**To:** mechanical design
**Subject:** kick-off, dual-arm wafer handling robot

Builders of wafer process tools want a robot that moves two wafers at once, so that the process chamber waits less. We will build 100 a year. Factory cost should stay under 18,000 US dollars, without the control cabinet.

**Handling**
- Wafers up to 200 mm across, 0.5 kg on each hand, held by house vacuum of 60 to 80 kPa below atmosphere.
- Load ports stand in pairs, 364 mm between wafer centres, up to 400 mm in front of the robot's axis. Both wafers of a pair are taken together, at the same height.
- Single stations stand all round, with wafer centres up to 580 mm from the axis. The robot must never have to unwind.
- Cassettes have 25 slots at 6.35 mm pitch, with wafers 0.725 mm thick. Picking takes 4 mm of lift. We set the port height to suit the robot, but the lowest wafer may lie at most 210 mm above the deck.
- Folded, with both wafers, it turns within a radius of 420 mm, and makes half a turn in 1.5 s.
- Wafers are placed within ±0.1 mm, repeatably.

**Installation**
- It hangs in the tool's deck: a 266 mm hole with a 30 x 20 mm notch, six M6 on a 302 mm circle, and two 5 mm pins at 141 mm radius.
- At most 380 mm below the deck, cables apart, and at most 55 kg, for two people to lift.
- Controller and amplifiers are in the cabinet, which supplies 48 V for motors and 24 V for the rest.

**Environment and safety**
- Clean air of ISO class 4 flows down over the wafers, and must stay so.
- If power fails, nothing may drop and the wafers stay gripped, yet an operator must be able to move the arms by hand.

The designer's answer:

## What the ports demand

Two wafers 364 mm apart, entered along parallel lines, decide the layout. The other cases are:

- **Lift:** 24 × 6.35 + 4 = 156.4 mm of travel.
- **Slot:** 6.35 − 0.725 leaves 5.6 mm for paddle, sag and clearance.
- **Turning:** worst with the arms stretched out and 0.5 kg on each hand.
- **Power loss:** the lift must lock, while the arms must not.

| Choice | Taken | Rejected, and why |
|---|---|---|
| Two hands | Turning torso with a shoulder at each end, 182 mm off the axis | Both arms on the base axis: their hands move radially from one point, so they can't enter a pair in parallel without two more driven wrists |
| Arm | Two 135 mm links and a hand | Linear slides: long open guides beside the wafers |
| Arm drive | Two direct-drive motors, one above the other, in each shoulder | Motor at the elbow: 0.7 kg more to swing, and wires through an endless joint. Reducers: hard to push by hand |
| Lift | Ball screw of 5 mm lead, with a brake on the screw and one in the servo | 10 mm lead: 360 N rated, against about 310 N to carry |

## Links, fold and height

A wafer's centre lies 200.5 mm from the wrist. Links of 100 mm would just reach both kinds of station, dead straight. At 135 mm the arm reaches 470 mm from its shoulder and 652 mm from the base axis, so it still has a bent elbow at every station.

With each wrist folded over its shoulder, the wafer's edge is √(200.5² + 182²) + 100 = 371 mm from the axis. The elbow's end is at 347 mm.

The shoulder drives are sunk 50 mm into the torso. Stood on top of the same torso, they would lift the lowest wafer from about 189 to 239 mm, beyond the limit.

## A straight line from two motors

The upper motor turns the upper arm. The lower one turns an 84-tooth pulley, belted to 42 teeth at the elbow. In the forearm, 21 fixed teeth drive 42 at the wrist. With the lower motor held, the hand runs straight out; with both motors turning alike, the whole arm swings. So no motor sits beyond the shoulder.

| Axis | Needed | Available |
|---|---|---|
| Lift | about 310 N carried | 2π × 0.64 N m / 5 mm × 0.9 = 720 N |
| Torso, 180°/s in 0.2 s | 0.87 kg m² × 15.7 rad/s² = 13.7 N m, plus 0.5 drag | 15 N m peak |
| Shoulder, 240°/s in 0.2 s | 0.18 kg m² × 20.9 rad/s² = 3.8 N m | 4 N m peak |
| Elbow, in the same swing | about 2.2 N m, to take forearm, hand and load along | 2 N m peak, by the 84:42 belt: a loaded, stretched arm must ramp over 0.25 s |

The torso's figure holds with the arms square to it. Stretched out in line with it they have more inertia, and the controller must ramp more slowly.

The servo's brake holds through the belt. With it alone, a torn belt would let the carriage sink, and its 310 N could trap a hand between torso and flange. So the screw has a brake of its own, which holds 2π × 0.5 N m / 5 mm = 630 N. Its hub is clamped between the screw's shoulder and the support's inner rings. Both brakes are closed whenever their current is off. While the lift is driven, the controller cuts that current once the servo's torque stays 0.15 N m short of what the motion asks for, since the weight's 0.25 N m goes with the belt. With 40 ms to notice and close, the carriage sinks about 5 mm from a standstill, and 25 mm from full speed downward.

## Keeping 650 mm of reach steady

Every main joint runs on a matched pair of angular-contact bearings, preloaded so that there is no play. At the elbow, load, hand and forearm make about 2.6 N m. Over 11 mm between bearing centres that is 240 N a bearing.

The torso's pair has 79 mm of spacer between its rings. Its spindle, spacers and lock nut are all 303 stainless. An aluminium spindle would outgrow the clamped stack several times faster as the motor warms it, and release the bearings.

The carriage runs on two size 15 rails with four blocks. The screw lifts 93 mm to one side of the weight, which makes 29 N m, and stretched arms add 9 N m: 38 N m over 60 mm of block spacing, or about 320 N a block.

## A paddle for a 6.35 mm slot

The paddle is 3 mm thick, relieved to 2.8 mm round a raised land, which leaves 2.6 mm of the slot free. Under 0.5 kg (4.9 N) it sinks by FL³/3EI = 0.6 mm, with 121 mm free length and I of 71 mm⁴, and its slope there takes the wafer's far edge down by about 1.4 mm. A real 200 mm wafer weighs 53 g and sinks it a tenth as far. Mount and cap, which are thicker, end 21 mm short of the wafer.

The land's hollow has about 720 mm², so 60 kPa grips with 43 N. A folded half-turn pulls sideways with about 2.5 N, and a stretched arm's swing with about 6 N. That takes a friction of about 0.14, which must be measured on wafers' backs.

## Vacuum and current through endless joints

A slip ring (14 ways of 5 A, 12 of 2 A) and a two-passage rotary spool cross the torso's axis. No wire passes a shoulder. Each circuit rises through a fixed standpipe, and crosses shoulder, elbow and wrist by a spring-loaded PTFE plunger on a turning face. Rigid tubes keep the line off pulleys and belts.

In the base, four 4 mm cables roll in a loop of 30.5 mm radius as the lift moves. They have plugs at both ends, for replacement. Two hoses hang beside them.

The sinking column displaces π × 72² × 200 = 3.3 l/s. A 10 l/s fan in the bottom plate draws air in through the column's 1 mm gap and out below the deck.

## Cut from stock, with few different parts

At 100 a year, and with this cost aim, dies and patterns don't pay: bearing seats would need machining anyway. The aim also decides that all four arm motors are one kit, all five scales one size, and elbow and wrist share pulley and bearings.

| Pieces | Material | Process, and what it asks |
|---|---|---|
| Torso, links, lids, carriage | 6061, anodised except for the carriage | Milled; wide internal corner radii |
| Main ring, motor housings | 6061, the main ring anodised | Turned; bored in line |
| Brake ring | 6061 | Turned; one flat milled, to clear the power board |
| Torso and outer spindles, elbow and wrist posts, spool | 303 stainless | Turned; seals' land on the spool ground |
| Bearing spacers | 303 stainless | Turned; ground to length in pairs |
| Arm pulleys | 6061, hard anodised | Turned, teeth milled; grooves open 9° a side |
| Scale hubs | 420 stainless | Turned; grow nearly as the glass does |
| Paddle | 6061, hard anodised | Milled from both sides; channel closed by a bonded strip |
| Seal plungers | Carbon-filled PTFE | Turned |
| Base cover | 304 stainless | Laser cut, rolled; one screwed seam |
| Arm tubes | 304 stainless | Bent |

Motors, brakes, encoders, bearings, screw, rails, belts, slip ring and valves are bought.

## Building and reaching it again

1. Spine, rails, carriage back, screw with its brake, and servo go on the bottom plate.
2. The torso drive is built on the bench, lowered in and screwed to the carriage; cover and flange follow.
3. The torso goes on, then each complete shoulder drive over its standpipe.
4. Upper arms and forearms follow with their belts and seals, and then the hands.
5. Belts are tensioned and hands trimmed by swinging rollers; the lids close last.

Each long lid ends short of the next link, so it lifts off a straight arm for belt adjustment. Replacing an endless belt means taking off the link above it. The base cover opens at its seam and slides down.

## Check against the brief

| Target | Verdict |
|---|---|
| 0.5 kg a hand | Paddle met: 1.4 mm of sag at the wafer's far edge, of 2.6 mm free; sag of the whole arm to be tested |
| Pair at 400 mm | Met: 470 mm, shoulders 364 mm apart |
| Single station at 580 mm | Met: 652 mm |
| No unwinding | Met: every rotary axis is endless |
| 25 slots, 156.4 mm | Met: 162 mm between limit sensors |
| Lowest wafer at 210 mm | Met: ports set at about 189 mm |
| Turning radius 420 mm | Met: 371 mm |
| Half-turn in 1.5 s | Met by calculation: 180° ÷ 180°/s + 0.2 s = 1.2 s |
| ±0.1 mm | To be tested; the warming arm's growth, 0.011 mm per K, must be worked out first |
| Deck fit; 380 mm below | Met: 250 mm body, 338 mm deep; six M6 on 302 mm, pins at 141 mm radius |
| 55 kg | Met by estimate: 42.5 to 46.5 kg, to be weighed |
| 48 V and 24 V supply | Met: 48 V for motors, 24 V for the rest; the base makes the encoders' 5 V from it |
| ISO class 4 | To be tested |
| Power loss | Met in layout: two lift brakes (the screw's holds 630 N against 310 N), check valves, free arms; holding time to be tested, and a reservoir added if it is short |
| 18,000 dollars | Not costed; stock-cut and shared parts serve it, but the parts list must be priced before release |

These weak spots stay open:

- Torso and shoulder use up to 95% of their peak torque, and the elbow's is too small to swing a loaded, stretched arm up to speed in 0.2 s. The controller must give that arm 0.25 s. If the torso proves heavier, 0.5 s ramps, which take 6 N m at the inertia reckoned here, still make the half-turn in 1.5 s.
- Bearings 11 mm apart and blocks 60 mm apart carry a long reach, so small deflections grow at the wafer. The arm's sag must be worked out from their stiffness; if it exceeds the 1.2 mm that the paddle leaves of the slot, they must move apart.
- Both hands lie in one plane, so only the controller keeps the arms apart. The poses in which they touch must be worked out and barred in it.
- To reach the spool's seals, slip ring and sleeve must come off, with their leads drawn out of the torso. The seals' life must be tested.
- If the belt tears while the lift is driven, the carriage sinks up to 25 mm before the screw's brake holds it. Hands must stay away from a driven lift in any case, as its motor pushes harder than the weight. The torque watch is still to be tested with a cut belt. The tool builders must be asked for an interlocked guard that stops the lift before a hand gets in.

design.py (build123d, millimetres) builds the pieces and their assembly, and ends with product, the parts list, where each made piece names the folder of its shop programs. Its other words: bodies: what moves as one, the first standing still; joins: how the copies of a body hold; joints: a tree, each at 0 in the pose drawn; stops: copies that meet at the end of a range; couples: gears, screws, belts and cables; springs: their two ends; cables: drawn only; order: each copy with the way it comes from, and how far; show: about six seconds of the product at work; stands: false if it is held, hung or bolted down; mounted: what a wall, door or bench holds; carries: the load of its use; yearly: how many are made in a year; spec: the ratings, loads, sizes and flows of such a product; drives: what moves each axis; tools: tool points with their payload. Part 1 of 4:

FILE: design.py
"""Dual-arm wafer transfer robot: a lift, a turning torso, and two three-link arms with vacuum paddles."""
import math
from dataclasses import dataclass
from functools import cache

from build123d import *


def polar(r, angle, about=(0, 0)):
    return (about[0] + r * math.cos(math.radians(angle)), about[1] + r * math.sin(math.radians(angle)))


def bolt_circle(r, count, start=0, about=(0, 0)):
    return [polar(r, start + 360 * k / count, about) for k in range(count)]


def both_sides(*points):
    return [(x, side * y) for x, y in points for side in (1, -1)]


def left_right(*points):
    return [(side * x, y) for x, y in points for side in (1, -1)]


# ---------------------------------------------------------------- axes and pose
SHOULDER_Y = 182                      # torso axis to each shoulder
LINK = 135                            # shoulder to elbow, and elbow to wrist
STROKE, OVERTRAVEL = 170, 4           # of the lift, from buffer to buffer; and from each limit sensor to its buffer
HEADINGS = [(upper, fore, (upper + fore) / 2) for upper, fore in ((6, 10), (-2, -6))]   # upper arm, forearm and hand, front and rear; each hand lies on its line of travel
SIDES = ("front", "rear")
PAYLOAD = 0.5                         # kg on each paddle; a wafer of up to 200 mm lies centred on its land

# ---------------------------------------------------------------- base
BASE_R, RING_H = 125, 30
FLANGE_Z, FLANGE_R, FLANGE_T, STEP_R, STEP_T = 338, 157.5, 12, 145, 12
FLANGE_H = FLANGE_T + STEP_T
COVER_T, COVER_GROOVE, GROOVE_R = 1.2, 3, 130     # with its seam undone, the cover opens in this groove and slides down over the ring
COVER_IN = BASE_R - COVER_T
SPIGOT_R = COVER_IN - 0.15
COVER_H = FLANGE_Z + COVER_GROOVE - RING_H - 0.3
SEAM_AT, SEAM_GAP, SEAM_ROW = 160, 0.2, 5.4       # degrees: the seam, its gap, and the screw row beside it
SEAM_SCREW_Z = [46 + 32 * k for k in range(10)]
STRIP_T, STRIP_SPAN, STRIP_Z = 3, (-9, 5), (31, 337.5)   # backing strip of the seam
DECK_BOLTS = bolt_circle(151, 6, 30)  # M6 of the tool's deck, round a 266 hole that has a 30 x 20 notch at the seam, for the key
DECK_DOWELS = [polar(141, 75), polar(141, 270)]     # its 5 mm pins, which fit one way only
HANDLE_BOLTS = left_right(*both_sides((128, 42)))   # M6 for the lifting handles, which come off for use
EDGE = 0.3                            # broken edges
LEAD_IN = 0.5
CLAMP_GAP, SEAT_PLAY, BOND = 0.4, 0.1, 0.02     # under what clamps a stack of bearings; over a ring that only pilots; for retaining compound
WASHER_M4, WASHER_M5 = (2.15, 4.5, 0.8), (2.65, 5, 1)     # ISO 7089

# frame
DECK_Z = 36
FRAME_H = FLANGE_Z - DECK_Z
SPINE_Y, SPINE_W, SPINE_T, RAIL_SEAT = 86, 120, 20, 1
SPINE_BOLT_X, SPINE_DOWEL_X = (-42, 0, 42), (-21, 21)
UPRIGHT_X, UPRIGHT_W, UPRIGHT_T, UPRIGHT_BOLT_Y = -100, 84, 12, (-24, 24)
POST_R, POSTS = 10, [polar(112, 268), polar(110, 337)]
SPINE_BOLTS = [(x, SPINE_Y + SPINE_T / 2) for x in SPINE_BOLT_X]
SPINE_DOWELS = [(x, SPINE_Y + SPINE_T / 2) for x in SPINE_DOWEL_X]
UPRIGHT_BOLTS = [(UPRIGHT_X - UPRIGHT_T / 2, y) for y in UPRIGHT_BOLT_Y]
WELL_R, WELL_DEPTH, FRAME_SINK = 120, 26, 28
WELL_X, WELL_Y = (-74, 29), (-52, 1, 70)       # an L-shaped recess, with 15 mm or more for fingers round each plug's nut
SOCKET_AT, SIGNAL_SOCKET_AT, INLETS = (-8, 34), (-56, 34), both_sides((-92, 35))
SOCKET_THREAD, SIGNAL_SOCKET_THREAD, SOCKET_TAIL = 25, 18, 7
FAN_AT, FAN_W, FAN_H, FAN_BORE, FAN_PLAY, GUARD_T = (-38, -66), 60, 20, 28.5, 1, 1.6     # draws the base's air out downward, so that none leaves at the column
FAN_BOLTS, FAN_LEAD_Y = left_right(*both_sides((25, 25))), 36      # 60 mm fan standard
BASE_BOARD, BASE_BOARD_AT = (66, 66), FAN_AT
BASE_PLUGS = {"socket": (4, 17), "fan": (-14, 27), "torso encoder": (-27, 10), "slip ring": (-27, -7), "lower limit": (28, 16), "upper limit": (28, 4), "lift encoder": (28, -9),
              "front valve": (-12, -27), "rear valve": (6, -27)}
POWER_BOARD, POWER_BOARD_AT = (48, 70), (43, 15)
POWER_PLUGS = {"socket": (0, -9), "lift": (-4.5, -23), "arms": (7.5, 21), "torso": (-15, 21), "screw brake": (9, 1)}
CARRIAGE_BOARD, CARRIAGE_BOARD_AT = (54, 68), (35, 113)      # on the carriage's back, at this x and z
CARRIAGE_PLUGS = {"arms in": (-7, -9), "arms out": (-7, -22), "torso in": (15, -9), "torso out": (15, -22),
                  "heads in": (-8, 13), "heads out": (-8, 3), "encoder in": (13, 3), "encoder out": (13, 13)}
BOARD_T, BOARD_R, BOARD_INSET, STANDOFF_H, PLUG_H = 1.6, 2, 4, 10, 8
CLAMP_Z, CLAMP_SIZE, CLAMP_BOLT_Y = 174, (10, 44, 12), 17.5
LOOP_Y, LOOP_D, LOOP_GRIP = (-10.5, -3.5, 3.5, 10.5), 4, 3.6      # the four cables of the lift's loop, and what each clamp squeezes them to
HANGER_X, HANGER_T, HANGER_Z = -39, 8, 83         # holds the loop's moving end; the loop rolls on a radius of 7.6 cable diameters
HANGER_BOLTS = both_sides((HANGER_X - HANGER_T / 2, CLAMP_BOLT_Y))
VALVE_Z, VALVE_Y, VALVE_SIZE, VALVE_PORT, VALVE_BOLT_Z = 230, 30, (16, 20, 50), 5, (16, 42)

# lift
RAIL_X, RAIL_Z, RAIL_L, RAIL_W, RAIL_H, RAIL_PITCH = 44, 42, 280, 15, 10, 40   # size 15 miniature guide
RAIL_HOLE_Z = [RAIL_PITCH * (k + 0.5) for k in range(RAIL_L // RAIL_PITCH)]
BLOCK_Z, BLOCK_W, BLOCK_L, GUIDE_H = (66, 126), 32, 42, 16
BLOCK_BOLTS = left_right(*both_sides((12.5, 10)))
RAIL_Y = SPINE_Y + RAIL_SEAT
BUFFER_R, BUFFER_H, BUFFER_GIVE = 8, 8, 1.5       # then the carriage's feet meet the deck, before the torso can meet the flange
LOWER_BUFFERS, UPPER_BUFFERS = left_right((20, 62)), left_right((66, 53))
BACK_Y, BACK_W, BACK_T, BACK_Z = RAIL_Y - GUIDE_H, 124, 18, DECK_Z + BUFFER_H
FOOT_Z, FOOT_X = DECK_Z + BUFFER_GIVE, 33
PLATE_Z, PLATE_R, PLATE_T, PLATE_EAR, RING_SEAT = 155, 74, 15, 26, 2
PLATE_ROOM = 2                        # round and over the carriage plate, in its recess under the flange
TOP_RECESS = PLATE_Z + PLATE_T + STROKE + PLATE_ROOM - FLANGE_Z
BUFFER_WELL = TOP_RECESS - PLATE_ROOM + BUFFER_H
BACK_H = PLATE_Z - BACK_Z
PLATE_BOLTS = left_right((44, 64), (56, 64))
SCREW_AT, SCREW_R, SCREW_LEAD, SCREW_JOURNAL, NUT_TURN = (92, 16), 8, 5, 6, 10
SCREW_TOP = FLANGE_Z - 3              # its top end runs free, with a critical speed of twice its 2400 rpm
NUT_BOLT_R, NUT_FLANGE_T = 19, 10     # SFU1605, DIN 69051 pattern: six plain 5.5 holes, of which four are used
NUT_BOLTS = bolt_circle(NUT_BOLT_R, 4, 45)      # through bolts; the nut floats 0.8 each way, and is tightened from above with the carriage down at the support
NUT_M5 = (8, 4.7)                     # ISO 4032, across flats and high
SUPPORT_H, SHAFT_HOLE_R, SUPPORT_BOLT_R = 27, 15, 22
SUPPORT_FLANGE_T, BRAKE_RING_H, BRAKE_R, BRAKE_H, BRAKE_BOLT_R = 10, 24, 27, 30, 23.5      # the screw's own brake holds without the belt; it stands on a ring over the support
BRAKE_Z = DECK_Z + SUPPORT_FLANGE_T + BRAKE_RING_H
SCREW_SHOULDER_Z = BRAKE_Z + BRAKE_H
LIFT_CENTRES, LIFT_BELT_WAY = 95, -122
SERVO_AT, SERVO_TURN = polar(LIFT_CENTRES, LIFT_BELT_WAY, SCREW_AT), 32
SERVO_W, SERVO_H, SERVO_PILOT, SERVO_SEAT, SERVO_BOLT_R = 60, 116, 25, 3.5, 35
SERVO_TAKE_UP = 0.75                  # each way, in its seat and its 5.5 holes, to tension the belt
SCREW_END, SERVO_END = (5, 3, 6.2), (5.5, 4, 7)     # radius, and the width and top of its DIN 6885 key
KEY_PLAY = 0.25
LIFT_PULLEY_Z, LIFT_PULLEY_H, LIFT_RIM, LIFT_TEETH, PULLEY_FLANGE_T = 10, 13, 3.3, 22, 1.5
BELT_WELL_R, BELT_WELL_DEPTH, BELT_LID_R, BELT_LID_DEPTH, BELT_LID_T = 20.5, 24, 29.5, 4, 1.5
BELT_LID_BOLTS = both_sides((20, 24.5), (LIFT_CENTRES - 20, 24.5))
FLAG_Z, FLAG_T, FLAG_FOOT, FLAG_BLADE, FLAG_L, FLAG_BOLTS = 70, 1, 16, 10, 24, both_sides((10.5, 6))
SENSOR_Z, SENSOR_BOLT_X = (FLAG_Z - FLAG_L / 2 + OVERTRAVEL, FLAG_Z + FLAG_L / 2 + STROKE - OVERTRAVEL), 9.5


@dataclass
class Belt:
    """An HTD belt, and the groove of its pulleys: a round bottom under the tooth's tip, flanks that open outward, and rounded tips."""
    pitch: float
    pitch_line: float                 # over the pulley's tips
    back: float
    tooth_r: float
    groove_depth: float
    groove_r: dict                    # by the number of teeth: on a small pulley the tooth swings further, and needs more room
    tip_r: float
    width: float


SHOULDER_TEETH, LINK_TEETH, SMALL_TEETH = 84, 42, 21      # 4 : 2 : 1 : 2
ARM_BELT = Belt(3, 0.38, 1.2, 0.87, 1.28, {SHOULDER_TEETH: 0.92, LINK_TEETH: 0.94, SMALL_TEETH: 0.97}, 0.3, 6)      # HTD 3M, teeth 1.2 high
LIFT_BELT = Belt(5, 0.57, 1.6, 1.49, 2.2, {LIFT_TEETH: 1.66}, 0.5, 9)      # HTD 5M, teeth 2.1 high
GROOVE_FLANK = 9                      # degrees a side; each tooth rolls in and out clear of the anodised flanks


def tip_radius(teeth, belt=ARM_BELT):
    return round(teeth * belt.pitch / (2 * math.pi) - belt.pitch_line, 2)


# ---------------------------------------------------------------- torso drive
MAIN_Z, MAIN_R, MAIN_TOP, MAIN_BOLT_R = PLATE_Z + PLATE_T - RING_SEAT, 72, 353, 67.75
MAIN_H, COLUMN_HOLE_R, RING_SEAT_R = MAIN_TOP - CLAMP_GAP - MAIN_Z, MAIN_R + 1, MAIN_R + 0.07
TORSO_BEARING, TORSO_BEARING_Z = (80, 100, 10), (252, 341)
TORSO_MOTOR, TORSO_STATOR_Z, TORSO_STATOR_H, TORSO_ROTOR_H = (66, 94, 127), 186, 48, 36    # rotor bore, air gap, outside
MAIN_CAP_H, MAIN_CAP_BOLTS = 9, bolt_circle(62, 6)
SPINDLE_Z, SPINDLE_BORE, SPINDLE_FLANGE_R, SPINDLE_FLANGE_T, TORSO_PILOT = 174.5, 18, 53, 8, 40
TORSO_BOLTS, TORSO_DOWEL = bolt_circle(46.5, 8, 22.5), [(46.5, 0)]
LOCK_NUT_H, LOCK_NUT_R, LOCK_PITCH, SPANNER_D, SPANNER_H = 11, 45.5, 1.5, 4, 5
RELIEF = 0.8                          # a thread's relief is so many pitches deep, and two wide
GRIND = 0.1                           # stock on each face that is ground
SCALE_BORE, SCALE_R, SCALE_T, SCALE_BOND = 38, 55, 2, 0.25      # with the hub locked on an arbor, the glass is centred and bonded with so thick a line of elastic adhesive
HUB_R, HUB_T, HUB_FLAT, HUB_SCREW_L = 41, 5, 0.4, 6             # each hub is slid along its seat to the head's gap, and locked on a flat
HUB_H, SEAT_FIT = HUB_T + SCALE_T, 0.025
TRACK_R, HEAD_BACK, HEAD_H, HEAD_GAP, HEAD_LEAD_Z = 51, 58, 6, 1, 3.5
HEAD_FOOT_R, HEAD_FOOT_W, HEAD_FOOT_T, HEAD_BOLTS = 65.5, 21, 2.5, both_sides((62.5, 8))      # its screws stand outside the glass
TORSO_HUB_BORE, TORSO_HEAD_AT, HEAD_WINDOW, HEAD_WAY_W = 30, 240, (24, 15), 6      # the torso's head slides in through a window
MOTOR_WAY, MOTOR_WAY_D = polar(59, 20), 15      # the torso motor's lead passes the carriage plate here with its plug on, which is 12 across
SPOOL_Z, SPOOL_R, SPOOL_WAY, SPOOL_FLANGE_T = 119, 15, 11.5, 4.5
SPOOL_BORE = 8                        # the slip ring's three plugs, 14.8, 13 and 11 across, pass up it one after another
SPOOL_PORT_Z, SPOOL_RING_Z, SPOOL_BOLTS = (144, 132), (150, 138, 126), bolt_circle(24, 4, 45)
SPOOL_RING, SPOOL_SEAL = (31.47, 1.78), (0.95, 2.1)      # each rotary seal stands still in the sleeve: an O-ring behind a PTFE ring, so thick and wide, that runs on the spool
SLEEVE_GROOVES = {"seal": (SPOOL_RING_Z, 2.2, 17.45), "vacuum": (SPOOL_PORT_Z, 5, 16.5)}     # heights, width, root radius; the seal's is the standard 30 x 34.9 x 2.2
SPOOL_BEARING, SPOOL_BEARING_Z, SPOOL_FLOAT = (30, 42, 7), 158, 1      # its outer ring floats in the sleeve
SPOOL_TOP, SPOOL_LAND, SPOOL_JOURNAL = SPINDLE_Z + 3, SPOOL_R - 0.02, SPOOL_R + 0.007     # the bearing slides over the seals' land, and is tight on the journal
SPOOL_NOSE = (0.8, 2.5)               # the taper that opens the seals
DOG_W, DOG_H, DOG_R = 2.5, 3, 11      # the slot that drives the slip ring's pin
PORT_SPOT = 0.6
SLEEVE_Z, SLEEVE_R, SLEEVE_PILOT, SLEEVE_FLANGE_R, SLEEVE_FLANGE_T, SLEEVE_BOLT_R, SLEEVE_TURN = 117, 23, 28, 38, 5, 33, -45
SLIP_R, SLIP_H, SLIP_STUB, SLIP_BOLTS = 15, 63, 12, bolt_circle(19.3, 3, 45)

# ---------------------------------------------------------------- torso; heights count from its underside
TORSO_Z, TORSO_H, SHOULDER_R = 364, 64, 84
BEVEL, BEVEL_RUN_OUT = 24, 7.5        # 45 degrees under the ends; along the sides it runs out at this angle
SPACER_H, NOTCH_R, NOTCH_DEPTH, NOTCH_CONE = 28, 12.5, 5, 7
NOTCH_AT, NOTCH_BLEND = SHOULDER_R + NOTCH_R - NOTCH_DEPTH, 3
TORSO_LID_T, TORSO_LID_Y = 3, 162
TORSO_WALL, BULKHEAD_R, BAY_STEP, BAY_FLOOR, BAY_FLOOR_W = 7, 91, 20, 9, 124
POCKET_STEPS, POCKET_FLOOR_R, LOBE_R, GATE_W, GATE_END = (24, 13, 6), 60, 9, 22, 112
TORSO_LID_BOLTS = left_right(*both_sides((80.3, 45), (80.3, 130)))
TORSO_BOARD, ENCODER_BOARD_AT, MOTOR_BOARD_AT = (46, 42), (36, 70), (-36, -70)
MOTOR_PLUGS = {"front ways": (7.5, 0), "rear ways": (-7.5, 0), "front elbow": (7.5, -13), "front shoulder": (-7.5, -13), "rear elbow": (7.5, 13), "rear shoulder": (-7.5, 13)}
ENCODER_PLUGS = {"slip ring": (-17, 0), "front elbow": (-5, -10), "front shoulder": (9, -10), "rear elbow": (-5, 10), "rear shoulder": (9, 10)}

# shoulder drive: +X points to the torso's axis
FLOOR_T = POCKET_STEPS[-1] - 1        # in the gate and in the standpipe's seat
HOUSING_Z, HOUSING_R, HOUSING_TOP, HOUSING_FLANGE_T = 26, 67, 79, 5
SPACER_FOOT, SPACER_BORE, HOUSING_BOLT_R, LEAD_SLOT = 4, 76.5, 71.5, 10
HOUSING_FLANGE_Z, HOUSING_SEAT_R, HOUSING_BOLTS = TORSO_H + SPACER_FOOT - HOUSING_Z, HOUSING_R + 0.03, bolt_circle(HOUSING_BOLT_R, 6, 30)
ARM_MOTOR, STATOR_Z, STATOR_H, ROTOR_H = (66, 86, 120), (27, 45), 15, 12
ROTOR_Z = [z + (STATOR_H - ROTOR_H) / 2 for z in STATOR_Z]
END_RING_T, END_RING_BOLTS = 3, bolt_circle(63.5, 4, 45)
OUTER_BEARING, OUTER_BEARING_Z = (70, 86, 8), (63, 71)
CLAMP_RING_R, CLAMP_RING_T, CLAMP_RING_BOLTS = 66.5, 4, bolt_circle(59.5, 6, 30)
ARM_HUB_BORE, OUTER_FLAT_AT, ARM_NUT_R, ARM_NUT_H, ARM_NUT_PITCH = 34, 30, 40, 5.5, 1
SCALE_Z = (HOUSING_Z - END_RING_T - HEAD_H - HEAD_GAP - SCALE_T, HOUSING_TOP + CLAMP_RING_T + HEAD_H + HEAD_GAP)
INNER_BEARING, INNER_BEARING_Z, INNER_BORE = (40, 52, 7), (49, 87), 14
SPACER_SWELL = 1.7                    # the inner spindle's spacer bears the pulley's screws alone, and so has twice the section
INNER_Z, INNER_TOP = SCALE_Z[0] - 0.5, INNER_BEARING_Z[1] + INNER_BEARING[2]
ARM_Z = TORSO_H + SPACER_H + 0.5
ARM_BOLTS, PULLEY_BOLTS = bolt_circle(30.3, 6), bolt_circle(17, 4, 45)
ARM_DOWEL, PULLEY_DOWEL = [polar(30.3, 90)], [(17, 0)]
DOWEL_D, DOWEL_L, DOWEL_DEPTH = 2, 6, 3.2      # one pin clocks each joint of the arm's drive
PIPE_R, PIPE_BORE, PIPE_FOOT_R, PIPE_FOOT_H, PIPE_PORT_Z, PIPE_BOLTS = 6, 4.25, 14, 9, 4.2, bolt_circle(10, 3, 60)
PIPE_SEAT_R = PIPE_FOOT_R + 0.03
CLIP_X, CLIP_BOLT_Y, CLIP_W = 75, 7, 7         # holds the hose down, clear of the spindle and its scale

# ---------------------------------------------------------------- links; heights count from each one's underside
TIP_R, UPPER_H, FORE_H, LID_T, LINK_GAP = 29.75, 24, 21.5, 3, 1
FORE_Z = UPPER_H + LID_T + LINK_GAP
HAND_Z = FORE_H + LID_T + 0.5
LINK_FLOOR, LINK_WALL = 6, 6.5
TAPER = math.degrees(math.acos((SHOULDER_R - TIP_R) / LINK))    # where the upper arm's sides leave its round ends
RELIEF_X, RELIEF_Y, RELIEF_RIM, RELIEF_DEPTH = 91, 9.5, 7.25, 3.5
POST_BOLTS_IN, POST_BOLTS_OUT = left_right((7, 0)), left_right(*both_sides((7, 11)))
POST_DOWEL = [(13, 0)]
LID_SEAM, LID_SEAM_GAP = 102, 0.1     # each lid ends short of the next link, so that it lifts off the straight arm, for the belts
LID_BOLT_R = TIP_R - LINK_WALL / 2
UPPER_TIP_BELOW = [(LINK + LID_BOLT_R, 0), *both_sides(polar(15, TAPER + 90, polar(LID_BOLT_R, TAPER, (LINK, 0))))]
UPPER_LID_ABOVE = [(LINK_WALL / 2 - SHOULDER_R, 0), *both_sides(*(polar(SHOULDER_R - LINK_WALL / 2, a) for a in (TAPER, 123)),
                                                                polar(58, TAPER + 90, polar(LID_BOLT_R, TAPER, (LINK, 0))))]
FORE_LID_BELOW, FORE_TIP_BELOW = both_sides((LINK / 2, LID_BOLT_R)), [(LINK + LID_BOLT_R, 0), *both_sides((114, LID_BOLT_R))]
FORE_LID_ABOVE = [(-LID_BOLT_R, 0), *both_sides((21, LID_BOLT_R))]
FORE_IDLERS = both_sides((57.7, 15.3))          # swung together they tension the belt; swung against each other they trim the hand by 1 degree
UPPER_IDLER, IDLER_PAD_R = (52, -32), 6
IDLER_BEARING, IDLER_BASE, IDLER_FOOT, IDLER_W, IDLER_ARM = (8, 16, 5), 5.4, 3.4, 11, 21
ROLLER_R, ROLLER_H, ROLLER_ROOM = 10.25, 8, 1.25      # larger than the smallest pulley, and 1 mm past each edge of the belt; its room to swing, in the forearm's wall
ROLLER_LIP = (ROLLER_H - IDLER_BEARING[2]) / 2
UPPER_IDLER_SET, FORE_IDLER_SET = 14.5, -2      # degrees toward the belt; five either way in the upper arm, or three in the forearm, take up or let out 0.7 mm of it
TEETH_H, RIM_T, RIM_RISE, LINK_RIM_RISE = 6.8, 0.8, 1.8, 1      # the belt has to pass between a link pulley's upper rim and the wall
LINK_FLANGE_T, LINK_FLANGE_BOLTS = 1.5, bolt_circle(15.7, 3, 60)      # the shafts are upright: every pulley has a flange under the belt, and the link pulleys one over it too
LINK_PULLEY_H, LINK_HUB_R, LINK_BOLTS, LINK_DOWEL = 16, 18.3, bolt_circle(15.7, 4, 45), [(15.7, 0)]
LINK_BEARING, LINK_BEARING_Z = (17, 26, 5), (LINK_FLANGE_T, 12.5)
ELBOW_PULLEY_Z, WRIST_PULLEY_Z = FORE_Z - LINK_PULLEY_H, HAND_Z - LINK_PULLEY_H
IDLER_PAD = ELBOW_PULLEY_Z - WRIST_PULLEY_Z
BEARING_PROUD = LINK_BEARING_Z[1] + LINK_BEARING[2] - LINK_PULLEY_H      # the upper bearing pilots the next link
ARM_HOLE_R, LID_HOLE_R, POST_PLAY = INNER_BEARING[1] / 2 - 1.6, LINK_HUB_R + 0.5, 0.3
LINK_HOLE_R, POST_FOOT_R, POST_SHOULDER_R, POST_PILOT = 10.75, 17, 10, (4, 1.5)
ELBOW_PORT, ELBOW_PASSAGE_Z, WRIST_PORT_Z, WRIST_SEAT, HOSE_GROOVE = (143, 2.7), 1.4, 4, 2, (88, 5)
SMALL_FLOOR, SMALL_CUP_R, SMALL_BOLTS, SMALL_DOWEL = 2.5, 7.3, bolt_circle(5.25, 3), [(-5.25, 0)]
WRIST_FOOT_BOLTS, WASHER_BOLTS, WASHER_T = bolt_circle(13.4, 3), bolt_circle(6.6, 3), 2

# rotary vacuum seal: a spring pushes a PTFE plunger, which an O-ring seals in its bore, against the turning face; it follows 1 mm either way
NECK_R, POST_BORE, SEAL_BORE_R, SEAL_BORE_H, SEAL_REAMED = 3.3, 1.25, 2.5, 11, 10
SEAL_R, SEAL_T, SEAL_TRAVEL, SEAL_STEM, SEAL_WAY_R = 3.5, 2, 1, 6, 0.9
SEAL_H = SEAL_T + SEAL_TRAVEL
SEAL_RING, SEAL_GROOVE = (3.2, 1), (0.8, 2.2)      # O-ring; its groove, from the stem's end
SEAL_ROOT_R = SEAL_BORE_R - 0.88 * SEAL_RING[1]    # a sliding gland of 12% squeeze: with PFPE vacuum grease the ring drags 1.4 N, and suction pulls back 1.6 N at most
SPRING_D, SPRING_WIRE, SPRING_COILS, SPRING_FREE = 4.6, 0.5, 5, 10.2      # 6.7 N as fitted, and 5.1 N with the plunger 1 mm out
SPRING_L = SEAL_BORE_H + SEAL_TRAVEL - SEAL_STEM
STUB_R, STUB_H, STUB_ROOM = 1.4, 1.8, 0.2          # on the cap: it stands in the plunger until the lid holds its spigot
SEAL_CAP_R, SEAL_CAP_H, SEAL_CAP_PORT, SEAL_CAP_BORE, SEAL_SPIGOT_R = 6.5, 11.5, 9.6, 0.9, 3
SEAL_CAP_DEPTH = SEAL_CAP_PORT + 1
SHOULDER_CAP_Z, ELBOW_CAP_Z = UPPER_H - SEAL_CAP_H, FORE_H - SEAL_CAP_H
SEAT_R, SEAT_T, SEAT_RING, SEAT_GROOVE = 12, 1.9, (5, 1), (1.5, 0.8)      # the wrist's turning face; its O-ring, and that groove's width and depth
TUBE_R, TUBE_WALL, TUBE_BEND, TUBE_ON = 1.05, 0.25, 10, 6       # rigid tube, 14 gauge, passes over pulleys and belts; the hose goes so far on it
UPPER_TUBE, FORE_TUBE, UPPER_TUBE_AIM = (50, 30, 96), (80, 40, 112), 10.5      # where it starts down, its slope, and where it ends
NIPPLE_R, NIPPLE_HOLE, NIPPLE_IN, NIPPLE_OUT = 1.08, 2.2, 4, 6       # bonded in
ARM_HOSE_R, ARM_HOSE_BORE = 1.6, 1    # 1/8 inch tube, stretched over the nipples
BARB_HEX, BARB_TIP, HOSE_R, HOSE_BORE = 3, 9, 2, 1.25      # M5 barbs for 4 mm tube

# hand: both paddles of this robot lie in one plane, with no spacer under either; the controller keeps the two arms apart
MOUNT_T, MOUNT_L, MOUNT_HALF = 6, 73, 22
BLADE_T, BLADE_THIN, BLADE_L, BLADE_HALF = 3, 2.8, 220, 16.3      # the rated load sinks the land by 0.6, and the far edge of a 200 mm disc by 1.4
CAP_T, CAP_L, CAP_BEVEL = 4.5, 79, 2.5
HAND_BOLTS = both_sides((30.5, 18.5), (68.5, 14.5))
HAND_DOWELS = [(50, 12), (56, -12)]   # the paddle fits one way up only
STRIP_X, STRIP_W, CHANNEL_STRIP_T = (-7, 197), 9, 0.5
CHANNEL_W, CHANNEL_DEPTH, VACUUM_X = 4, 1.5, 191
RELIEF_START, LAND_X, LAND_W, LAND_RIM = 98, (184, 217), 28, 1.5     # the wafer lies on the land only
LAND_PINS = [(196 + 6.5 * i, 6.5 * j) for i in range(3) for j in (-1, 0, 1)]

# ---------------------------------------------------------------- holes
PITCH = {2: 0.4, 2.5: 0.45, 3: 0.5, 4: 0.7, 5: 0.8, 6: 1, 18: 0.75, 25: 1.5}
CLEAR = {2: 2.4, 2.5: 2.9, 3: 3.4, 4: 4.5, 5: 5.5, 6: 6.6}
HEAD_D = {2: 3.8, 2.5: 4.5, 3: 5.5, 4: 7, 5: 8.5, 6: 10}
COUNTERBORE = {2: 4.2, 2.5: 4.9, 3: 6.2, 4: 8, 5: 9.5, 6: 11}
SINK = 2.24                           # ISO 10642 head, times the thread
DRILL_POINT, JIG_POINT = 0.182, 0.3   # of a 140 and a 118 degree drill, times its diameter
UP = (Align.CENTER, Align.CENTER, Align.MIN)
DOWN = (Align.CENTER, Align.CENTER, Align.MAX)


@dataclass
class Holes:
    """Like holes; each mouth is a plane on the face, with its Z pointing out of the metal."""
    mouths: list
    d: float
    depth: float
    through: bool = False
    pitch: float = 0                  # tapped to depth
    reamed: bool = False
    counterbore: tuple = (0, 0)       # diameter, depth
    countersink: float = 0
    core_depth: float = 0             # of the drill that goes before the tap or reamer
    point: float = DRILL_POINT

    @property
    def core_d(self):
        return round(self.d - (0.2 if self.reamed else self.pitch), 2)

    def seats(self):
        return [mouth.location * Pos(0, 0, -self.counterbore[1]) for mouth in self.mouths]


def facing(way, points):
    return [Plane(origin=p, z_dir=way) for p in points]


def above(points, z):
    return facing((0, 0, 1), [(x, y, z) for x, y in points])


def below(points, z):
    return facing((0, 0, -1), [(x, y, z) for x, y in points])


def radial(r, angle, *heights):
    return facing((*polar(1, angle), 0), [(*polar(r, angle), z) for z in heights])


def tapped(mouths, m, depth, through=False, core_depth=0, counterbore=(0, 0)):
    return Holes(mouths, m, depth, through, PITCH[m], counterbore=counterbore, core_depth=0 if through else core_depth or depth + 2 * PITCH[m])


def clearance(mouths, m, depth, sunk=0):
    return Holes(mouths, CLEAR[m], depth, True, counterbore=(COUNTERBORE[m], sunk) if sunk else (0, 0))


def countersunk(mouths, m, depth):
    return Holes(mouths, CLEAR[m], depth, True, countersink=SINK * m)


def reamed(mouths, d, depth, through=False):
    return Holes(mouths, d, depth, through, reamed=True, core_depth=0 if through else depth + 0.6)


def clocking(mouths, through=0):
    """Reamed for the pin that clocks a joint of the arm; through: the thickness, if it goes right through."""
    return reamed(mouths, DOWEL_D, through or DOWEL_DEPTH, bool(through))


def nipple_port(r, angle, z):
    """Reamed for a hose nipple, from the radius r in to the axis."""
    return Holes(radial(r, angle, z), NIPPLE_HOLE, r, reamed=True, point=JIG_POINT)


def turned_about(points, angle, about=(0, 0)):
    return [polar(y, angle + 90, polar(x, angle, about)) for x, y in points]


def board_corners(size, about=(0, 0)):
    return turned_about(left_right(*both_sides((size[0] / 2 - BOARD_INSET, size[1] / 2 - BOARD_INSET))), 0, about)


def at_shoulders(points):
    return [p for side in (1, -1) for p in turned_about(points, 90 * side, (0, -SHOULDER_Y * side))]


def at_tip(points):
    return turned_about(points, 0, (LINK, 0))


DECK_STANDOFFS = board_corners(BASE_BOARD, BASE_BOARD_AT) + board_corners(POWER_BOARD, POWER_BOARD_AT)
CARRIAGE_STANDOFFS = board_corners(CARRIAGE_BOARD, CARRIAGE_BOARD_AT)
TORSO_STANDOFFS = board_corners(TORSO_BOARD, ENCODER_BOARD_AT) + board_corners(TORSO_BOARD, MOTOR_BOARD_AT)
SLEEVE_PORTS = radial(SLEEVE_R, -90, SPOOL_PORT_Z[0] - SLEEVE_Z) + radial(SLEEVE_R, 180, SPOOL_PORT_Z[1] - SLEEVE_Z)
BLOCKS = left_right(*((RAIL_X, z) for z in BLOCK_Z))
SPIGOT_HOLE = Holes(above([(0, 0)], LID_T), 2 * SEAL_SPIGOT_R + 0.2, LID_T, True)

HOLES = {
    "bottom plate": dict(
        frame=clearance(below(SPINE_BOLTS + POSTS, 0), 6, DECK_Z, FRAME_SINK),
        upright=clearance(below(UPRIGHT_BOLTS, WELL_DEPTH), 6, DECK_Z - WELL_DEPTH),
        belt_lid=tapped(below(turned_about(BELT_LID_BOLTS, LIFT_BELT_WAY, SCREW_AT), BELT_LID_DEPTH), 3, 6),
        dowels=reamed(above(SPINE_DOWELS, DECK_Z), 5, 9),
        socket=tapped(above([SOCKET_AT], DECK_Z), SOCKET_THREAD, DECK_Z - WELL_DEPTH, True),
        signal_socket=tapped(above([SIGNAL_SOCKET_AT], DECK_Z), SIGNAL_SOCKET_THREAD, DECK_Z - WELL_DEPTH, True),
        fan=tapped(above(turned_about(FAN_BOLTS, 0, FAN_AT), DECK_Z), 4, DECK_Z - WELL_DEPTH, True),
        inlets=tapped(above(INLETS, DECK_Z), 5, DECK_Z - WELL_DEPTH, True),
        lift=tapped(above(bolt_circle(SUPPORT_BOLT_R, 4, 45, SCREW_AT) + bolt_circle(SERVO_BOLT_R, 4, 45 + SERVO_TURN, SERVO_AT), DECK_Z), 4, 8.2),
        buffers=tapped(above(LOWER_BUFFERS, DECK_Z), 4, 7.1),
        boards=tapped(above(DECK_STANDOFFS, DECK_Z), 3, 7)),
    "flange": dict(
        frame=clearance(above(SPINE_BOLTS + UPRIGHT_BOLTS + POSTS, FLANGE_H), 6, FLANGE_H, 16),
        deck=clearance(above(DECK_BOLTS, FLANGE_T), 6, FLANGE_T),
        handles=tapped(above(HANDLE_BOLTS, FLANGE_H), 6, FLANGE_H, True),
        dowels=reamed(below(SPINE_DOWELS + DECK_DOWELS, 0), 5, 9),
        buffers=tapped(below(UPPER_BUFFERS, BUFFER_WELL), 4, 8.2)),
    "spine": dict(
        rails=tapped(facing((0, -1, 0), [(x, RAIL_SEAT, RAIL_Z - DECK_Z + z) for x in (RAIL_X, -RAIL_X) for z in RAIL_HOLE_Z]), 3, 7.5),
        sensors=tapped(facing((0, -1, 0), [(x, 0, z - DECK_Z) for z in SENSOR_Z for x in (SENSOR_BOLT_X, -SENSOR_BOLT_X)]), 3, 7.5),
        ends=tapped(above([(x, SPINE_T / 2) for x in SPINE_BOLT_X], FRAME_H) + below([(x, SPINE_T / 2) for x in SPINE_BOLT_X], 0), 6, 14),
        dowels=reamed(above([(x, SPINE_T / 2) for x in SPINE_DOWEL_X], FRAME_H) + below([(x, SPINE_T / 2) for x in SPINE_DOWEL_X], 0), 5, 8)),
    "upright": dict(
        valves=tapped(facing((1, 0, 0), [(0, y, VALVE_Z - DECK_Z + z) for y in (VALVE_Y, -VALVE_Y) for z in VALVE_BOLT_Z]), 3, UPRIGHT_T, True),
        clamp=tapped(facing((1, 0, 0), [(0, y, CLAMP_Z - DECK_Z) for y in (CLAMP_BOLT_Y, -CLAMP_BOLT_Y)]), 3, UPRIGHT_T, True),
        ends=tapped(above([(-UPRIGHT_T / 2, y) for y in UPRIGHT_BOLT_Y], FRAME_H) + below([(-UPRIGHT_T / 2, y) for y in UPRIGHT_BOLT_Y], 0), 6, 14)),
    "frame post": dict(ends=tapped(above([(0, 0)], FRAME_H) + below([(0, 0)], 0), 6, 14)),
    "cable clamp": dict(screws=clearance(facing((1, 0, 0), [(CLAMP_SIZE[0], y, 0) for y in (CLAMP_BOLT_Y, -CLAMP_BOLT_Y)]), 3, CLAMP_SIZE[0])),
    "loop hanger": dict(
        clamp=tapped(facing((1, 0, 0), [(0, y, CLAMP_SIZE[2] / 2) for y in (CLAMP_BOLT_Y, -CLAMP_BOLT_Y)]), 3, HANGER_T, True),
        plate=tapped(above([(x - HANGER_X, y) for x, y in HANGER_BOLTS], PLATE_Z - HANGER_Z), 3, 7.5)),
    "base cover": dict(seam=clearance(radial(BASE_R, -SEAM_ROW, *(z - RING_H for z in SEAM_SCREW_Z)), 3, COVER_T)),
    "seam strip": dict(seam=tapped(radial(COVER_IN, -SEAM_ROW, *(z - STRIP_Z[0] for z in SEAM_SCREW_Z)), 3, STRIP_T, True)),
    "belt lid": dict(screws=clearance(below(BELT_LID_BOLTS, 0), 3, BELT_LID_T)),
    "brake ring": dict(
        support=clearance(above(bolt_circle(SUPPORT_BOLT_R, 4, 45), BRAKE_RING_H), 4, BRAKE_RING_H, 5),
        brake=tapped(above(bolt_circle(BRAKE_BOLT_R, 4, 22.5), BRAKE_RING_H), 3, 6.5)),
    "home flag": dict(screws=clearance(facing((0, 1, 0), [(x, FLAG_T, z) for x, z in FLAG_BOLTS]), 3, FLAG_T)),
    "carriage back": dict(
        blocks=clearance(facing((0, -1, 0), [(x + u, -BACK_T, z + v - BACK_Z) for x, z in BLOCKS for u, v in BLOCK_BOLTS]), 3, BACK_T, BACK_T - 7),
        flag=tapped(facing((0, 1, 0), [(x - FLAG_T / 2, 0, FLAG_Z + z - BACK_Z) for x, z in FLAG_BOLTS]), 3, 6),
        board=tapped(facing((0, -1, 0), [(x, -BACK_T, z - BACK_Z) for x, z in CARRIAGE_STANDOFFS]), 3, 7),
        plate=tapped(above([(x, y - BACK_Y) for x, y in PLATE_BOLTS], BACK_H), 5, 10.5)),
    "carriage plate": dict(
        back=clearance(above(PLATE_BOLTS, PLATE_T), 5, PLATE_T, 8),
        nut=Holes(above(turned_about(NUT_BOLTS, NUT_TURN, SCREW_AT), PLATE_T), CLEAR[6], PLATE_T, True, counterbore=(12, 7.5)),
        hanger=clearance(above(HANGER_BOLTS, PLATE_T - RING_SEAT), 3, PLATE_T - RING_SEAT, 3.5),
        head=clearance(below(turned_about(HEAD_BOLTS, TORSO_HEAD_AT), 0), 2, PLATE_T - RING_SEAT, PLATE_T - RING_SEAT - HEAD_FOOT_T),
        lead=Holes(above([MOTOR_WAY], PLATE_T - RING_SEAT), MOTOR_WAY_D, PLATE_T - RING_SEAT, True),
        ring=clearance(below(bolt_circle(MAIN_BOLT_R, 6, 30), 0), 4, PLATE_T - RING_SEAT, 4.5),
        sleeve=tapped(below(bolt_circle(SLEEVE_BOLT_R, 4), 0), 4, 8.2)),
    "main ring": dict(foot=tapped(below(bolt_circle(MAIN_BOLT_R, 6, 30), 0), 4, 9), cap=tapped(above(MAIN_CAP_BOLTS, MAIN_H), 4, 9)),
    "main cap": dict(screws=clearance(above(MAIN_CAP_BOLTS, MAIN_CAP_H), 4, MAIN_CAP_H, 4.5)),
    "torso spindle": dict(
        torso=tapped(above(TORSO_BOLTS, TORSO_Z - SPINDLE_Z), 5, SPINDLE_FLANGE_T, True),
        dowel=reamed(above(TORSO_DOWEL, TORSO_Z - SPINDLE_Z), 4, SPINDLE_FLANGE_T, True),
        spool=tapped(below(SPOOL_BOLTS, 0), 3, 7)),
    "spool": dict(
        screws=clearance(below(SPOOL_BOLTS, SPINDLE_Z - SPOOL_FLANGE_T - SPOOL_Z), 3, SPOOL_FLANGE_T),
        **{side: tapped(above([(0, y)], SPOOL_TOP - SPOOL_Z), 5, 5.5, core_depth=SPOOL_TOP - z + 1.5) for side, y, z in zip(SIDES, (-SPOOL_WAY, SPOOL_WAY), SPOOL_PORT_Z)},
        cross=Holes(radial(SPOOL_R, -90, SPOOL_PORT_Z[0] - SPOOL_Z) + radial(SPOOL_R, 90, SPOOL_PORT_Z[1] - SPOOL_Z), 2.5, SPOOL_R - SPOOL_WAY - 0.5,
                    countersink=3.5)),      # so that their edges don't cut the seals on their way in
    "spool sleeve": dict(
        screws=clearance(below(bolt_circle(SLEEVE_BOLT_R, 4, -SLEEVE_TURN), PLATE_Z - SLEEVE_FLANGE_T - SLEEVE_Z), 4, SLEEVE_FLANGE_T),
        slip_ring=tapped(below(SLIP_BOLTS, 0), 3, 6),
        ports=tapped(SLEEVE_PORTS, 5, 5.3, counterbore=(9, PORT_SPOT))),
    "torso": dict(
        spindle=clearance(above(TORSO_BOLTS, BAY_FLOOR), 5, BAY_FLOOR),
        housings=tapped(above(at_shoulders(HOUSING_BOLTS), TORSO_H), 4, 8.5),
        lid=tapped(above(TORSO_LID_BOLTS, TORSO_H), 2.5, 6),
        dowel=reamed(below(TORSO_DOWEL, 0), 4, BAY_FLOOR, True),
        pipes=tapped(below(at_shoulders([*PIPE_BOLTS, (CLIP_X, CLIP_BOLT_Y)]), 0), 3, FLOOR_T, True),
        boards=tapped(above(TORSO_STANDOFFS, BAY_FLOOR), 3, 6)),
    "torso lid": dict(screws=countersunk(above(TORSO_LID_BOLTS, TORSO_LID_T), 2.5, TORSO_LID_T)),
    "shoulder spacer": dict(screws=clearance(below(HOUSING_BOLTS, 0), 4, SPACER_FOOT)),
    "standpipe": dict(
        screws=clearance(above(PIPE_BOLTS, PIPE_FOOT_H), 3, PIPE_FOOT_H),
        port=tapped(radial(PIPE_FOOT_R, 0, PIPE_PORT_Z), 5, 6.2, core_depth=PIPE_FOOT_R - 2.5, counterbore=(10, 1))),
    "motor housing": dict(
        flange=clearance(above(HOUSING_BOLTS, HOUSING_FLANGE_Z + HOUSING_FLANGE_T), 4, HOUSING_FLANGE_T),
        clamp=tapped(above(CLAMP_RING_BOLTS, HOUSING_TOP - HOUSING_Z), 3, 7),
        end=tapped(below(END_RING_BOLTS, 0), 3, 7)),
    "end ring": dict(screws=clearance(below(END_RING_BOLTS, 0), 3, END_RING_T), head=tapped(below(HEAD_BOLTS, 0), 2, END_RING_T, True)),
    "clamp ring": dict(screws=clearance(above(CLAMP_RING_BOLTS, CLAMP_RING_T), 3, CLAMP_RING_T), head=tapped(above(HEAD_BOLTS, CLAMP_RING_T), 2, CLAMP_RING_T, True)),
    **{name: dict(lock=tapped(radial(HUB_R, 0, HUB_T / 2), 3, HUB_R - bore, True)) for name, bore in (("scale hub", ARM_HUB_BORE), ("torso scale hub", TORSO_HUB_BORE))},
    "outer spindle": dict(arm=tapped(above(ARM_BOLTS, ARM_Z - ROTOR_Z[1]), 4, 7.5), dowel=clocking(above(ARM_DOWEL, ARM_Z - ROTOR_Z[1]))),
    "inner spindle": dict(pulley=tapped(above(PULLEY_BOLTS, INNER_TOP - CLAMP_GAP - INNER_Z), 3, 6.5), dowel=clocking(above(PULLEY_DOWEL, INNER_TOP - CLAMP_GAP - INNER_Z))),
    "shoulder pulley": dict(screws=clearance(above(PULLEY_BOLTS, LINK_FLOOR), 3, LINK_FLOOR - INNER_TOP + ARM_Z), dowel=clocking(above(PULLEY_DOWEL, LINK_FLOOR), LINK_FLOOR - INNER_TOP + ARM_Z)),
    "upper arm": dict(
        spindle=clearance(above(ARM_BOLTS, LINK_FLOOR), 4, LINK_FLOOR),
        spindle_dowel=clocking(below(ARM_DOWEL, 0)),
        post_dowel=clocking(above(at_tip(POST_DOWEL), LINK_FLOOR)),
        idler=tapped(below([UPPER_IDLER], 0), 4, LINK_FLOOR + IDLER_PAD, True),
        lid_above=tapped(above(UPPER_LID_ABOVE, UPPER_H), 2, 4.5),
        lid_below=clearance(below(UPPER_TIP_BELOW, 0), 2, UPPER_H, UPPER_H + LID_T - 20.2),
        post=Holes(below(at_tip(POST_BOLTS_IN + POST_BOLTS_OUT), 0), CLEAR[3], LINK_FLOOR, True, counterbore=(7.5, RELIEF_DEPTH))),
    "upper arm lid": dict(screws=countersunk(above(UPPER_LID_ABOVE, LID_T), 2, LID_T), cap=SPIGOT_HOLE),
    "upper arm tip cover": dict(tapped=tapped(above(UPPER_TIP_BELOW, LID_T), 2, LID_T, True)),
    "forearm": dict(
        pulley=clearance(above(LINK_BOLTS, LINK_FLOOR), 2.5, LINK_FLOOR),
        post=tapped(above(at_tip(WRIST_FOOT_BOLTS), LINK_FLOOR), 2, 4.1),
        lid_above=tapped(above(FORE_LID_ABOVE, FORE_H), 2, 4.5),
        dowel=clocking(below(LINK_DOWEL, 0)),
        idlers=tapped(below(FORE_IDLERS, 0), 4, LINK_FLOOR, True),
        lid_below=clearance(below(FORE_LID_BELOW + FORE_TIP_BELOW, 0), 2, FORE_H, FORE_H + LID_T - 20.2)),
    "forearm lid": dict(screws=countersunk(above(FORE_LID_ABOVE, LID_T), 2, LID_T), tapped=tapped(above(FORE_LID_BELOW, LID_T), 2, LID_T, True), cap=SPIGOT_HOLE),
    "forearm tip cover": dict(tapped=tapped(above(FORE_TIP_BELOW, LID_T), 2, LID_T, True)),
    "elbow post": dict(
        inner=tapped(below(POST_BOLTS_IN, 0), 3, 4.4),
        outer=tapped(below(POST_BOLTS_OUT, 0), 3, ELBOW_PULLEY_Z - 0.5 - LINK_FLOOR, True),
        pulley=tapped(above(SMALL_BOLTS, FORE_Z + BEARING_PROUD - CLAMP_GAP - LINK_FLOOR), 2, 4.2),
        arm_dowel=clocking(below(POST_DOWEL, 0)),
        pulley_dowel=clocking(above(SMALL_DOWEL, FORE_Z + BEARING_PROUD - CLAMP_GAP - LINK_FLOOR)),
        port=nipple_port(POST_FOOT_R, *ELBOW_PORT)),
    "wrist post": dict(
        screws=countersunk(above(WRIST_FOOT_BOLTS, WRIST_PULLEY_Z - 0.5), 2, WRIST_PULLEY_Z - 0.5 - LINK_FLOOR),
        washer=tapped(above(WASHER_BOLTS, HAND_Z + BEARING_PROUD - CLAMP_GAP), 2, 4.5),
        port=nipple_port(POST_SHOULDER_R, 180, WRIST_PORT_Z)),

    "link pulley": dict(link=tapped(above(LINK_BOLTS, LINK_PULLEY_H), 2.5, 6.8), dowel=clocking(above(LINK_DOWEL, LINK_PULLEY_H)), flange=tapped(below(LINK_FLANGE_BOLTS, LINK_FLANGE_T), 2, 4.2)),
    "link pulley flange": dict(screws=countersunk(below(LINK_FLANGE_BOLTS, 0), 2, LINK_FLANGE_T)),
    "small pulley": dict(screws=clearance(below(SMALL_BOLTS, 0), 2, SMALL_FLOOR), dowel=clocking(below(SMALL_DOWEL, 0), SMALL_FLOOR)),
    "wrist washer": dict(screws=countersunk(above(WASHER_BOLTS, WASHER_T), 2, WASHER_T)),
    "idler arm": dict(screw=Holes(above([(-IDLER_ARM, 0)], IDLER_FOOT), 4.1, IDLER_FOOT, True)),
    "seal cap": dict(port=nipple_port(SEAL_CAP_R, 0, SEAL_CAP_PORT)),
    "blade mount": dict(
        pulley=clearance(above(LINK_BOLTS, MOUNT_T), 2.5, MOUNT_T, 2.8),
        pulley_dowel=clocking(below(LINK_DOWEL, 0)),
        dowels=reamed(above(HAND_DOWELS, MOUNT_T), 3, DOWEL_DEPTH),
        cap=clearance(below(HAND_BOLTS, 0), 2.5, MOUNT_T, 3.2)),
    "blade": dict(
        screws=clearance(above(HAND_BOLTS, BLADE_T), 2.5, BLADE_T),
        dowels=reamed(above(HAND_DOWELS, BLADE_T), 3, BLADE_T, True),
        vacuum=Holes(above([(VACUUM_X, 0)], BLADE_THIN), 2.5, BLADE_THIN, True)),
    "wrist cap": dict(screws=tapped(above(HAND_BOLTS, CAP_T), 2.5, CAP_T, True)),
}


# ---------------------------------------------------------------- modelling helpers
def section(*corners):
    """Half a turned section from (radius, height) corners; a third number chamfers that corner."""
    with BuildSketch() as half:
        with BuildLine():
            Polyline(*[c[:2] for c in corners], close=True)
        make_face()
        for r, z, size in (c for c in corners if len(c) == 3):
            chamfer(half.vertices().sort_by_distance((r, z, 0))[0], size)
    return Plane.XZ * half.sketch


def tube_section(r_in, r_out, height, edge=EDGE):
    return section((r_in, 0, edge), (r_out, 0, edge), (r_out, height, edge), (r_in, height, edge))


def hole_cutter(holes):
    r, (bore_d, bore_depth), proud = holes.d / 2, holes.counterbore, 0.01
    wall = [(r, proud)]
    if bore_d:
        wall = [(bore_d / 2, proud), (bore_d / 2, -bore_depth), (r, -bore_depth)]
    if holes.countersink:
        wall = [(holes.countersink / 2 + proud, proud), (r, r - holes.countersink / 2)]
    end = holes.depth + 0.05 * holes.through
    wall.append((r, -end))
    if holes.core_depth:
        r, end = holes.core_d / 2, holes.core_depth
        wall += [(r, -holes.depth), (r, -end)]
    with BuildPart() as cutter:
        revolve(section((0, proud), *wall, (0, -end - (not holes.through) * 2 * r * holes.point)))
    return cutter.part


def drill(piece):
    """Cuts the holes listed for that piece out of the part being built."""
    for holes in HOLES[piece].values():
        cutter = hole_cutter(holes)
        with Locations(*holes.mouths):
            add(cutter, mode=Mode.SUBTRACT)


def prism(sketch, z0, z1, mode=Mode.ADD):
    return extrude(Pos(0, 0, z0) * sketch, amount=z1 - z0, dir=(0, 0, 1), mode=mode)


def pocket(sketch, z0, z1):
    return prism(sketch, z0, z1, Mode.SUBTRACT)


def sink_seat(r, mouth, floor, *centres):
    """Cuts round seats, each with a lead-in at its mouth."""
    lead = math.copysign(EDGE, floor - mouth)
    for centre in centres or [(0, 0)]:
        revolve(Pos(*centre) * section((0, mouth), (r + EDGE, mouth), (r, mouth + lead), (r, floor), (0, floor)), Axis((*centre, 0), (0, 0, 1)), mode=Mode.SUBTRACT)


def break_rim(part, z, size=EDGE):
    """Chamfers the outline of the largest flat face at that height."""
    flats = [f for f in part.faces().filter_by(Plane.XY) if abs(f.center().Z - z) < 0.001]
    chamfer(max(flats, key=lambda f: f.area).outer_wire().edges(), size)


def discs(r, *centres):
    with BuildSketch() as sketch:
        with Locations(*(centres or [(0, 0)])):
            Circle(r)
    return sketch.sketch


def slot(x0, x1, width):
    """Round-ended, between the centres x0 and x1."""
    with BuildSketch() as sketch:
        with Locations(((x0 + x1) / 2, 0)):
            SlotCenterToCenter(x1 - x0, width)
    return sketch.sketch


def wrapped(wheels):
    """The outline of a band drawn anticlockwise round (centre, radius) wheels; one with a negative radius presses in from outside."""
    normals = []
    for (a, ra), (b, rb) in zip(wheels, wheels[1:] + wheels[:1]):
        normals.append(math.degrees(math.atan2(b[1] - a[1], b[0] - a[0]) - math.acos((ra - rb) / math.dist(a, b))))
    with BuildSketch() as sketch:
        with BuildLine():
            for k, (centre, r) in enumerate(wheels):
                on, off, (next_centre, next_r) = normals[k - 1], normals[k], wheels[(k + 1) % len(wheels)]
                sweep_angle = (off - on) % 360 if r > 0 else -((on - off) % 360)
                ThreePointArc(polar(r, on, centre), polar(r, on + sweep_angle / 2, centre), polar(r, off, centre))
                Line(polar(r, off, centre), polar(next_r, off, next_centre))
        make_face()
    return sketch.sketch


def tooth_grooves(teeth, belt=ARM_BELT):
    return bolt_circle(tip_radius(teeth, belt) - belt.groove_depth + belt.groove_r[teeth], teeth)


def belt_groove(r, depth):
    """Open toward +X, about the centre of its round bottom."""
    foot = polar(r, 90 + GROOVE_FLANK)
    mouth = polar(depth, GROOVE_FLANK, foot)
    with BuildSketch() as sketch:
        with BuildLine():
            ThreePointArc(foot, (-r, 0), (foot[0], -foot[1]))
            Polyline(foot, mouth, (mouth[0], -mouth[1]), (foot[0], -foot[1]))
        make_face()
    return sketch.sketch


def toothed(teeth, belt=ARM_BELT):
    tip, groove = tip_radius(teeth, belt), belt_groove(belt.groove_r[teeth], belt.groove_depth / 2)
    with BuildSketch() as sketch:
        Circle(tip)
        with PolarLocations(tooth_grooves(teeth, belt)[0][0], teeth):
            add(groove, mode=Mode.SUBTRACT)
        fillet([v for v in sketch.vertices() if math.hypot(v.X, v.Y) > tip - 0.01], belt.tip_r)
    return sketch.sketch


def cut_teeth(z0, z1, teeth, belt=ARM_BELT):
    pocket(discs(tip_radius(teeth, belt) + 2 * RIM_RISE) - toothed(teeth, belt), z0, z1)


def radial_slot(angle, r0, r1, width):
    return Rot(0, 0, angle) * slot(r0, r1, width)


def hub_flat(r, angle=0):
    """What the flat for a scale hub's set screw takes off a seat of that radius."""
    with BuildSketch() as sketch:
        with PolarLocations(r - HUB_FLAT, 1, angle):
            Rectangle(2 * HUB_FLAT, r / 2, align=(Align.MIN, Align.CENTER))
    return sketch.sketch


def spanner_notches(r):
    """Two notches for a pin spanner in the rim of a ring nut."""
    return left_right((r + 0.5, 0))


# ---------------------------------------------------------------- base pieces
def plug_well():
    (inner, end), (near, side, far) = WELL_X, WELL_Y
    with BuildSketch() as sketch:
        Polygon((-BASE_R, near), (inner, near), (inner, side), (end, side), (end, far), (-BASE_R, far), align=None)
        Circle(WELL_R, mode=Mode.INTERSECT)
        fillet(sketch.vertices(), 8.5)
    return sketch.sketch


def fan_well():
    with BuildSketch() as sketch:
        with Locations(FAN_AT):
            RectangleRounded(FAN_W + 2 * FAN_PLAY, FAN_W + 2 * FAN_PLAY, 6.5)
    return sketch.sketch


def fan_lead_way():
    return Pos(*FAN_AT) * radial_slot(90, FAN_BORE - 6, FAN_LEAD_Y - 2, 9)


def belt_well(r):
    return Pos(*SCREW_AT) * Rot(0, 0, LIFT_BELT_WAY) * slot(0, LIFT_CENTRES, 2 * r)


def seam_notch():
    """Takes the foot of the seam strip, and so keys the cover."""
    with BuildSketch() as sketch:
        with PolarLocations(COVER_IN + 1.5, 1, SEAM_AT + sum(STRIP_SPAN) / 2):
            RectangleRounded(13, 35, 3.1)
    return sketch.sketch


def make_bottom_plate():
    with BuildPart() as part:
        revolve(section((0, 0), (BASE_R, 0, LEAD_IN), (BASE_R, RING_H), (SPIGOT_R, RING_H), (SPIGOT_R, DECK_Z, 1), (0, DECK_Z)))
        pocket(plug_well() + fan_well(), 0, WELL_DEPTH)
        pocket(discs(FAN_BORE, FAN_AT) + fan_lead_way(), 0, DECK_Z)
        pocket(belt_well(BELT_LID_R), 0, BELT_LID_DEPTH)
        pocket(belt_well(BELT_WELL_R), 0, BELT_WELL_DEPTH)
        sink_seat(SHAFT_HOLE_R, DECK_Z, 0, SCREW_AT)
        sink_seat(SERVO_PILOT + SERVO_TAKE_UP, DECK_Z, DECK_Z - SERVO_SEAT, SERVO_AT)
        pocket(discs(SHAFT_HOLE_R, SERVO_AT), 0, DECK_Z)
        pocket(seam_notch(), RING_H, DECK_Z)
        drill("bottom plate")
    return part.part


def make_flange():
    with BuildPart() as part:
        revolve(section((COLUMN_HOLE_R, TOP_RECESS + LEAD_IN), (COLUMN_HOLE_R + LEAD_IN, TOP_RECESS), (COLUMN_HOLE_R + LEAD_IN, 0), (SPIGOT_R, 0), (SPIGOT_R, COVER_GROOVE), (GROOVE_R, COVER_GROOVE), (GROOVE_R, 0),
                        (FLANGE_R, 0, LEAD_IN), (FLANGE_R, FLANGE_T, LEAD_IN), (STEP_R, FLANGE_T), (STEP_R, FLANGE_H, LEAD_IN), (COLUMN_HOLE_R, FLANGE_H, LEAD_IN)))
        pocket(carriage_outline(PLATE_ROOM), 0, TOP_RECESS)
        pocket(discs(BUFFER_R + 1, *UPPER_BUFFERS), 0, BUFFER_WELL)
        drill("flange")
    return part.part


def rolled_sheet(r_out, thickness, height, start, end):
    with BuildPart() as part:
        revolve(Rot(0, 0, start) * section((r_out - thickness, 0), (r_out, 0), (r_out, height), (r_out - thickness, height)), revolution_arc=end - start)
    return part.part


def make_base_cover():
    with BuildPart() as part:
        add(rolled_sheet(BASE_R, COVER_T, COVER_H, 0, 360 - SEAM_GAP))
        drill("base cover")
    return part.part


def make_seam_strip():
    """Spot-welded under one edge of the cover; the other edge is screwed to it."""
    with BuildPart() as part:
        add(rolled_sheet(COVER_IN, STRIP_T, STRIP_Z[1] - STRIP_Z[0], *STRIP_SPAN))
        drill("seam strip")
    return part.part


def make_spine():
    """Both rails lie against the datum edges of its raised middle."""
    with BuildPart() as part:
        with Locations((0, RAIL_SEAT, 0)):
            Box(SPINE_W, SPINE_T - RAIL_SEAT, FRAME_H, align=(Align.CENTER, Align.MIN, Align.MIN))
        Box(2 * RAIL_X - RAIL_W, RAIL_SEAT, FRAME_H, align=(Align.CENTER, Align.MIN, Align.MIN))
        drill("spine")
    return part.part


def make_upright():
    with BuildPart() as part:
        Box(UPRIGHT_T, UPRIGHT_W, FRAME_H, align=(Align.MAX, Align.CENTER, Align.MIN))
        drill("upright")
    return part.part


def make_frame_post():
    with BuildPart() as part:
        revolve(section((0, 0), (POST_R, 0, LEAD_IN), (POST_R, FRAME_H, LEAD_IN), (0, FRAME_H)))
        drill("frame post")
    return part.part
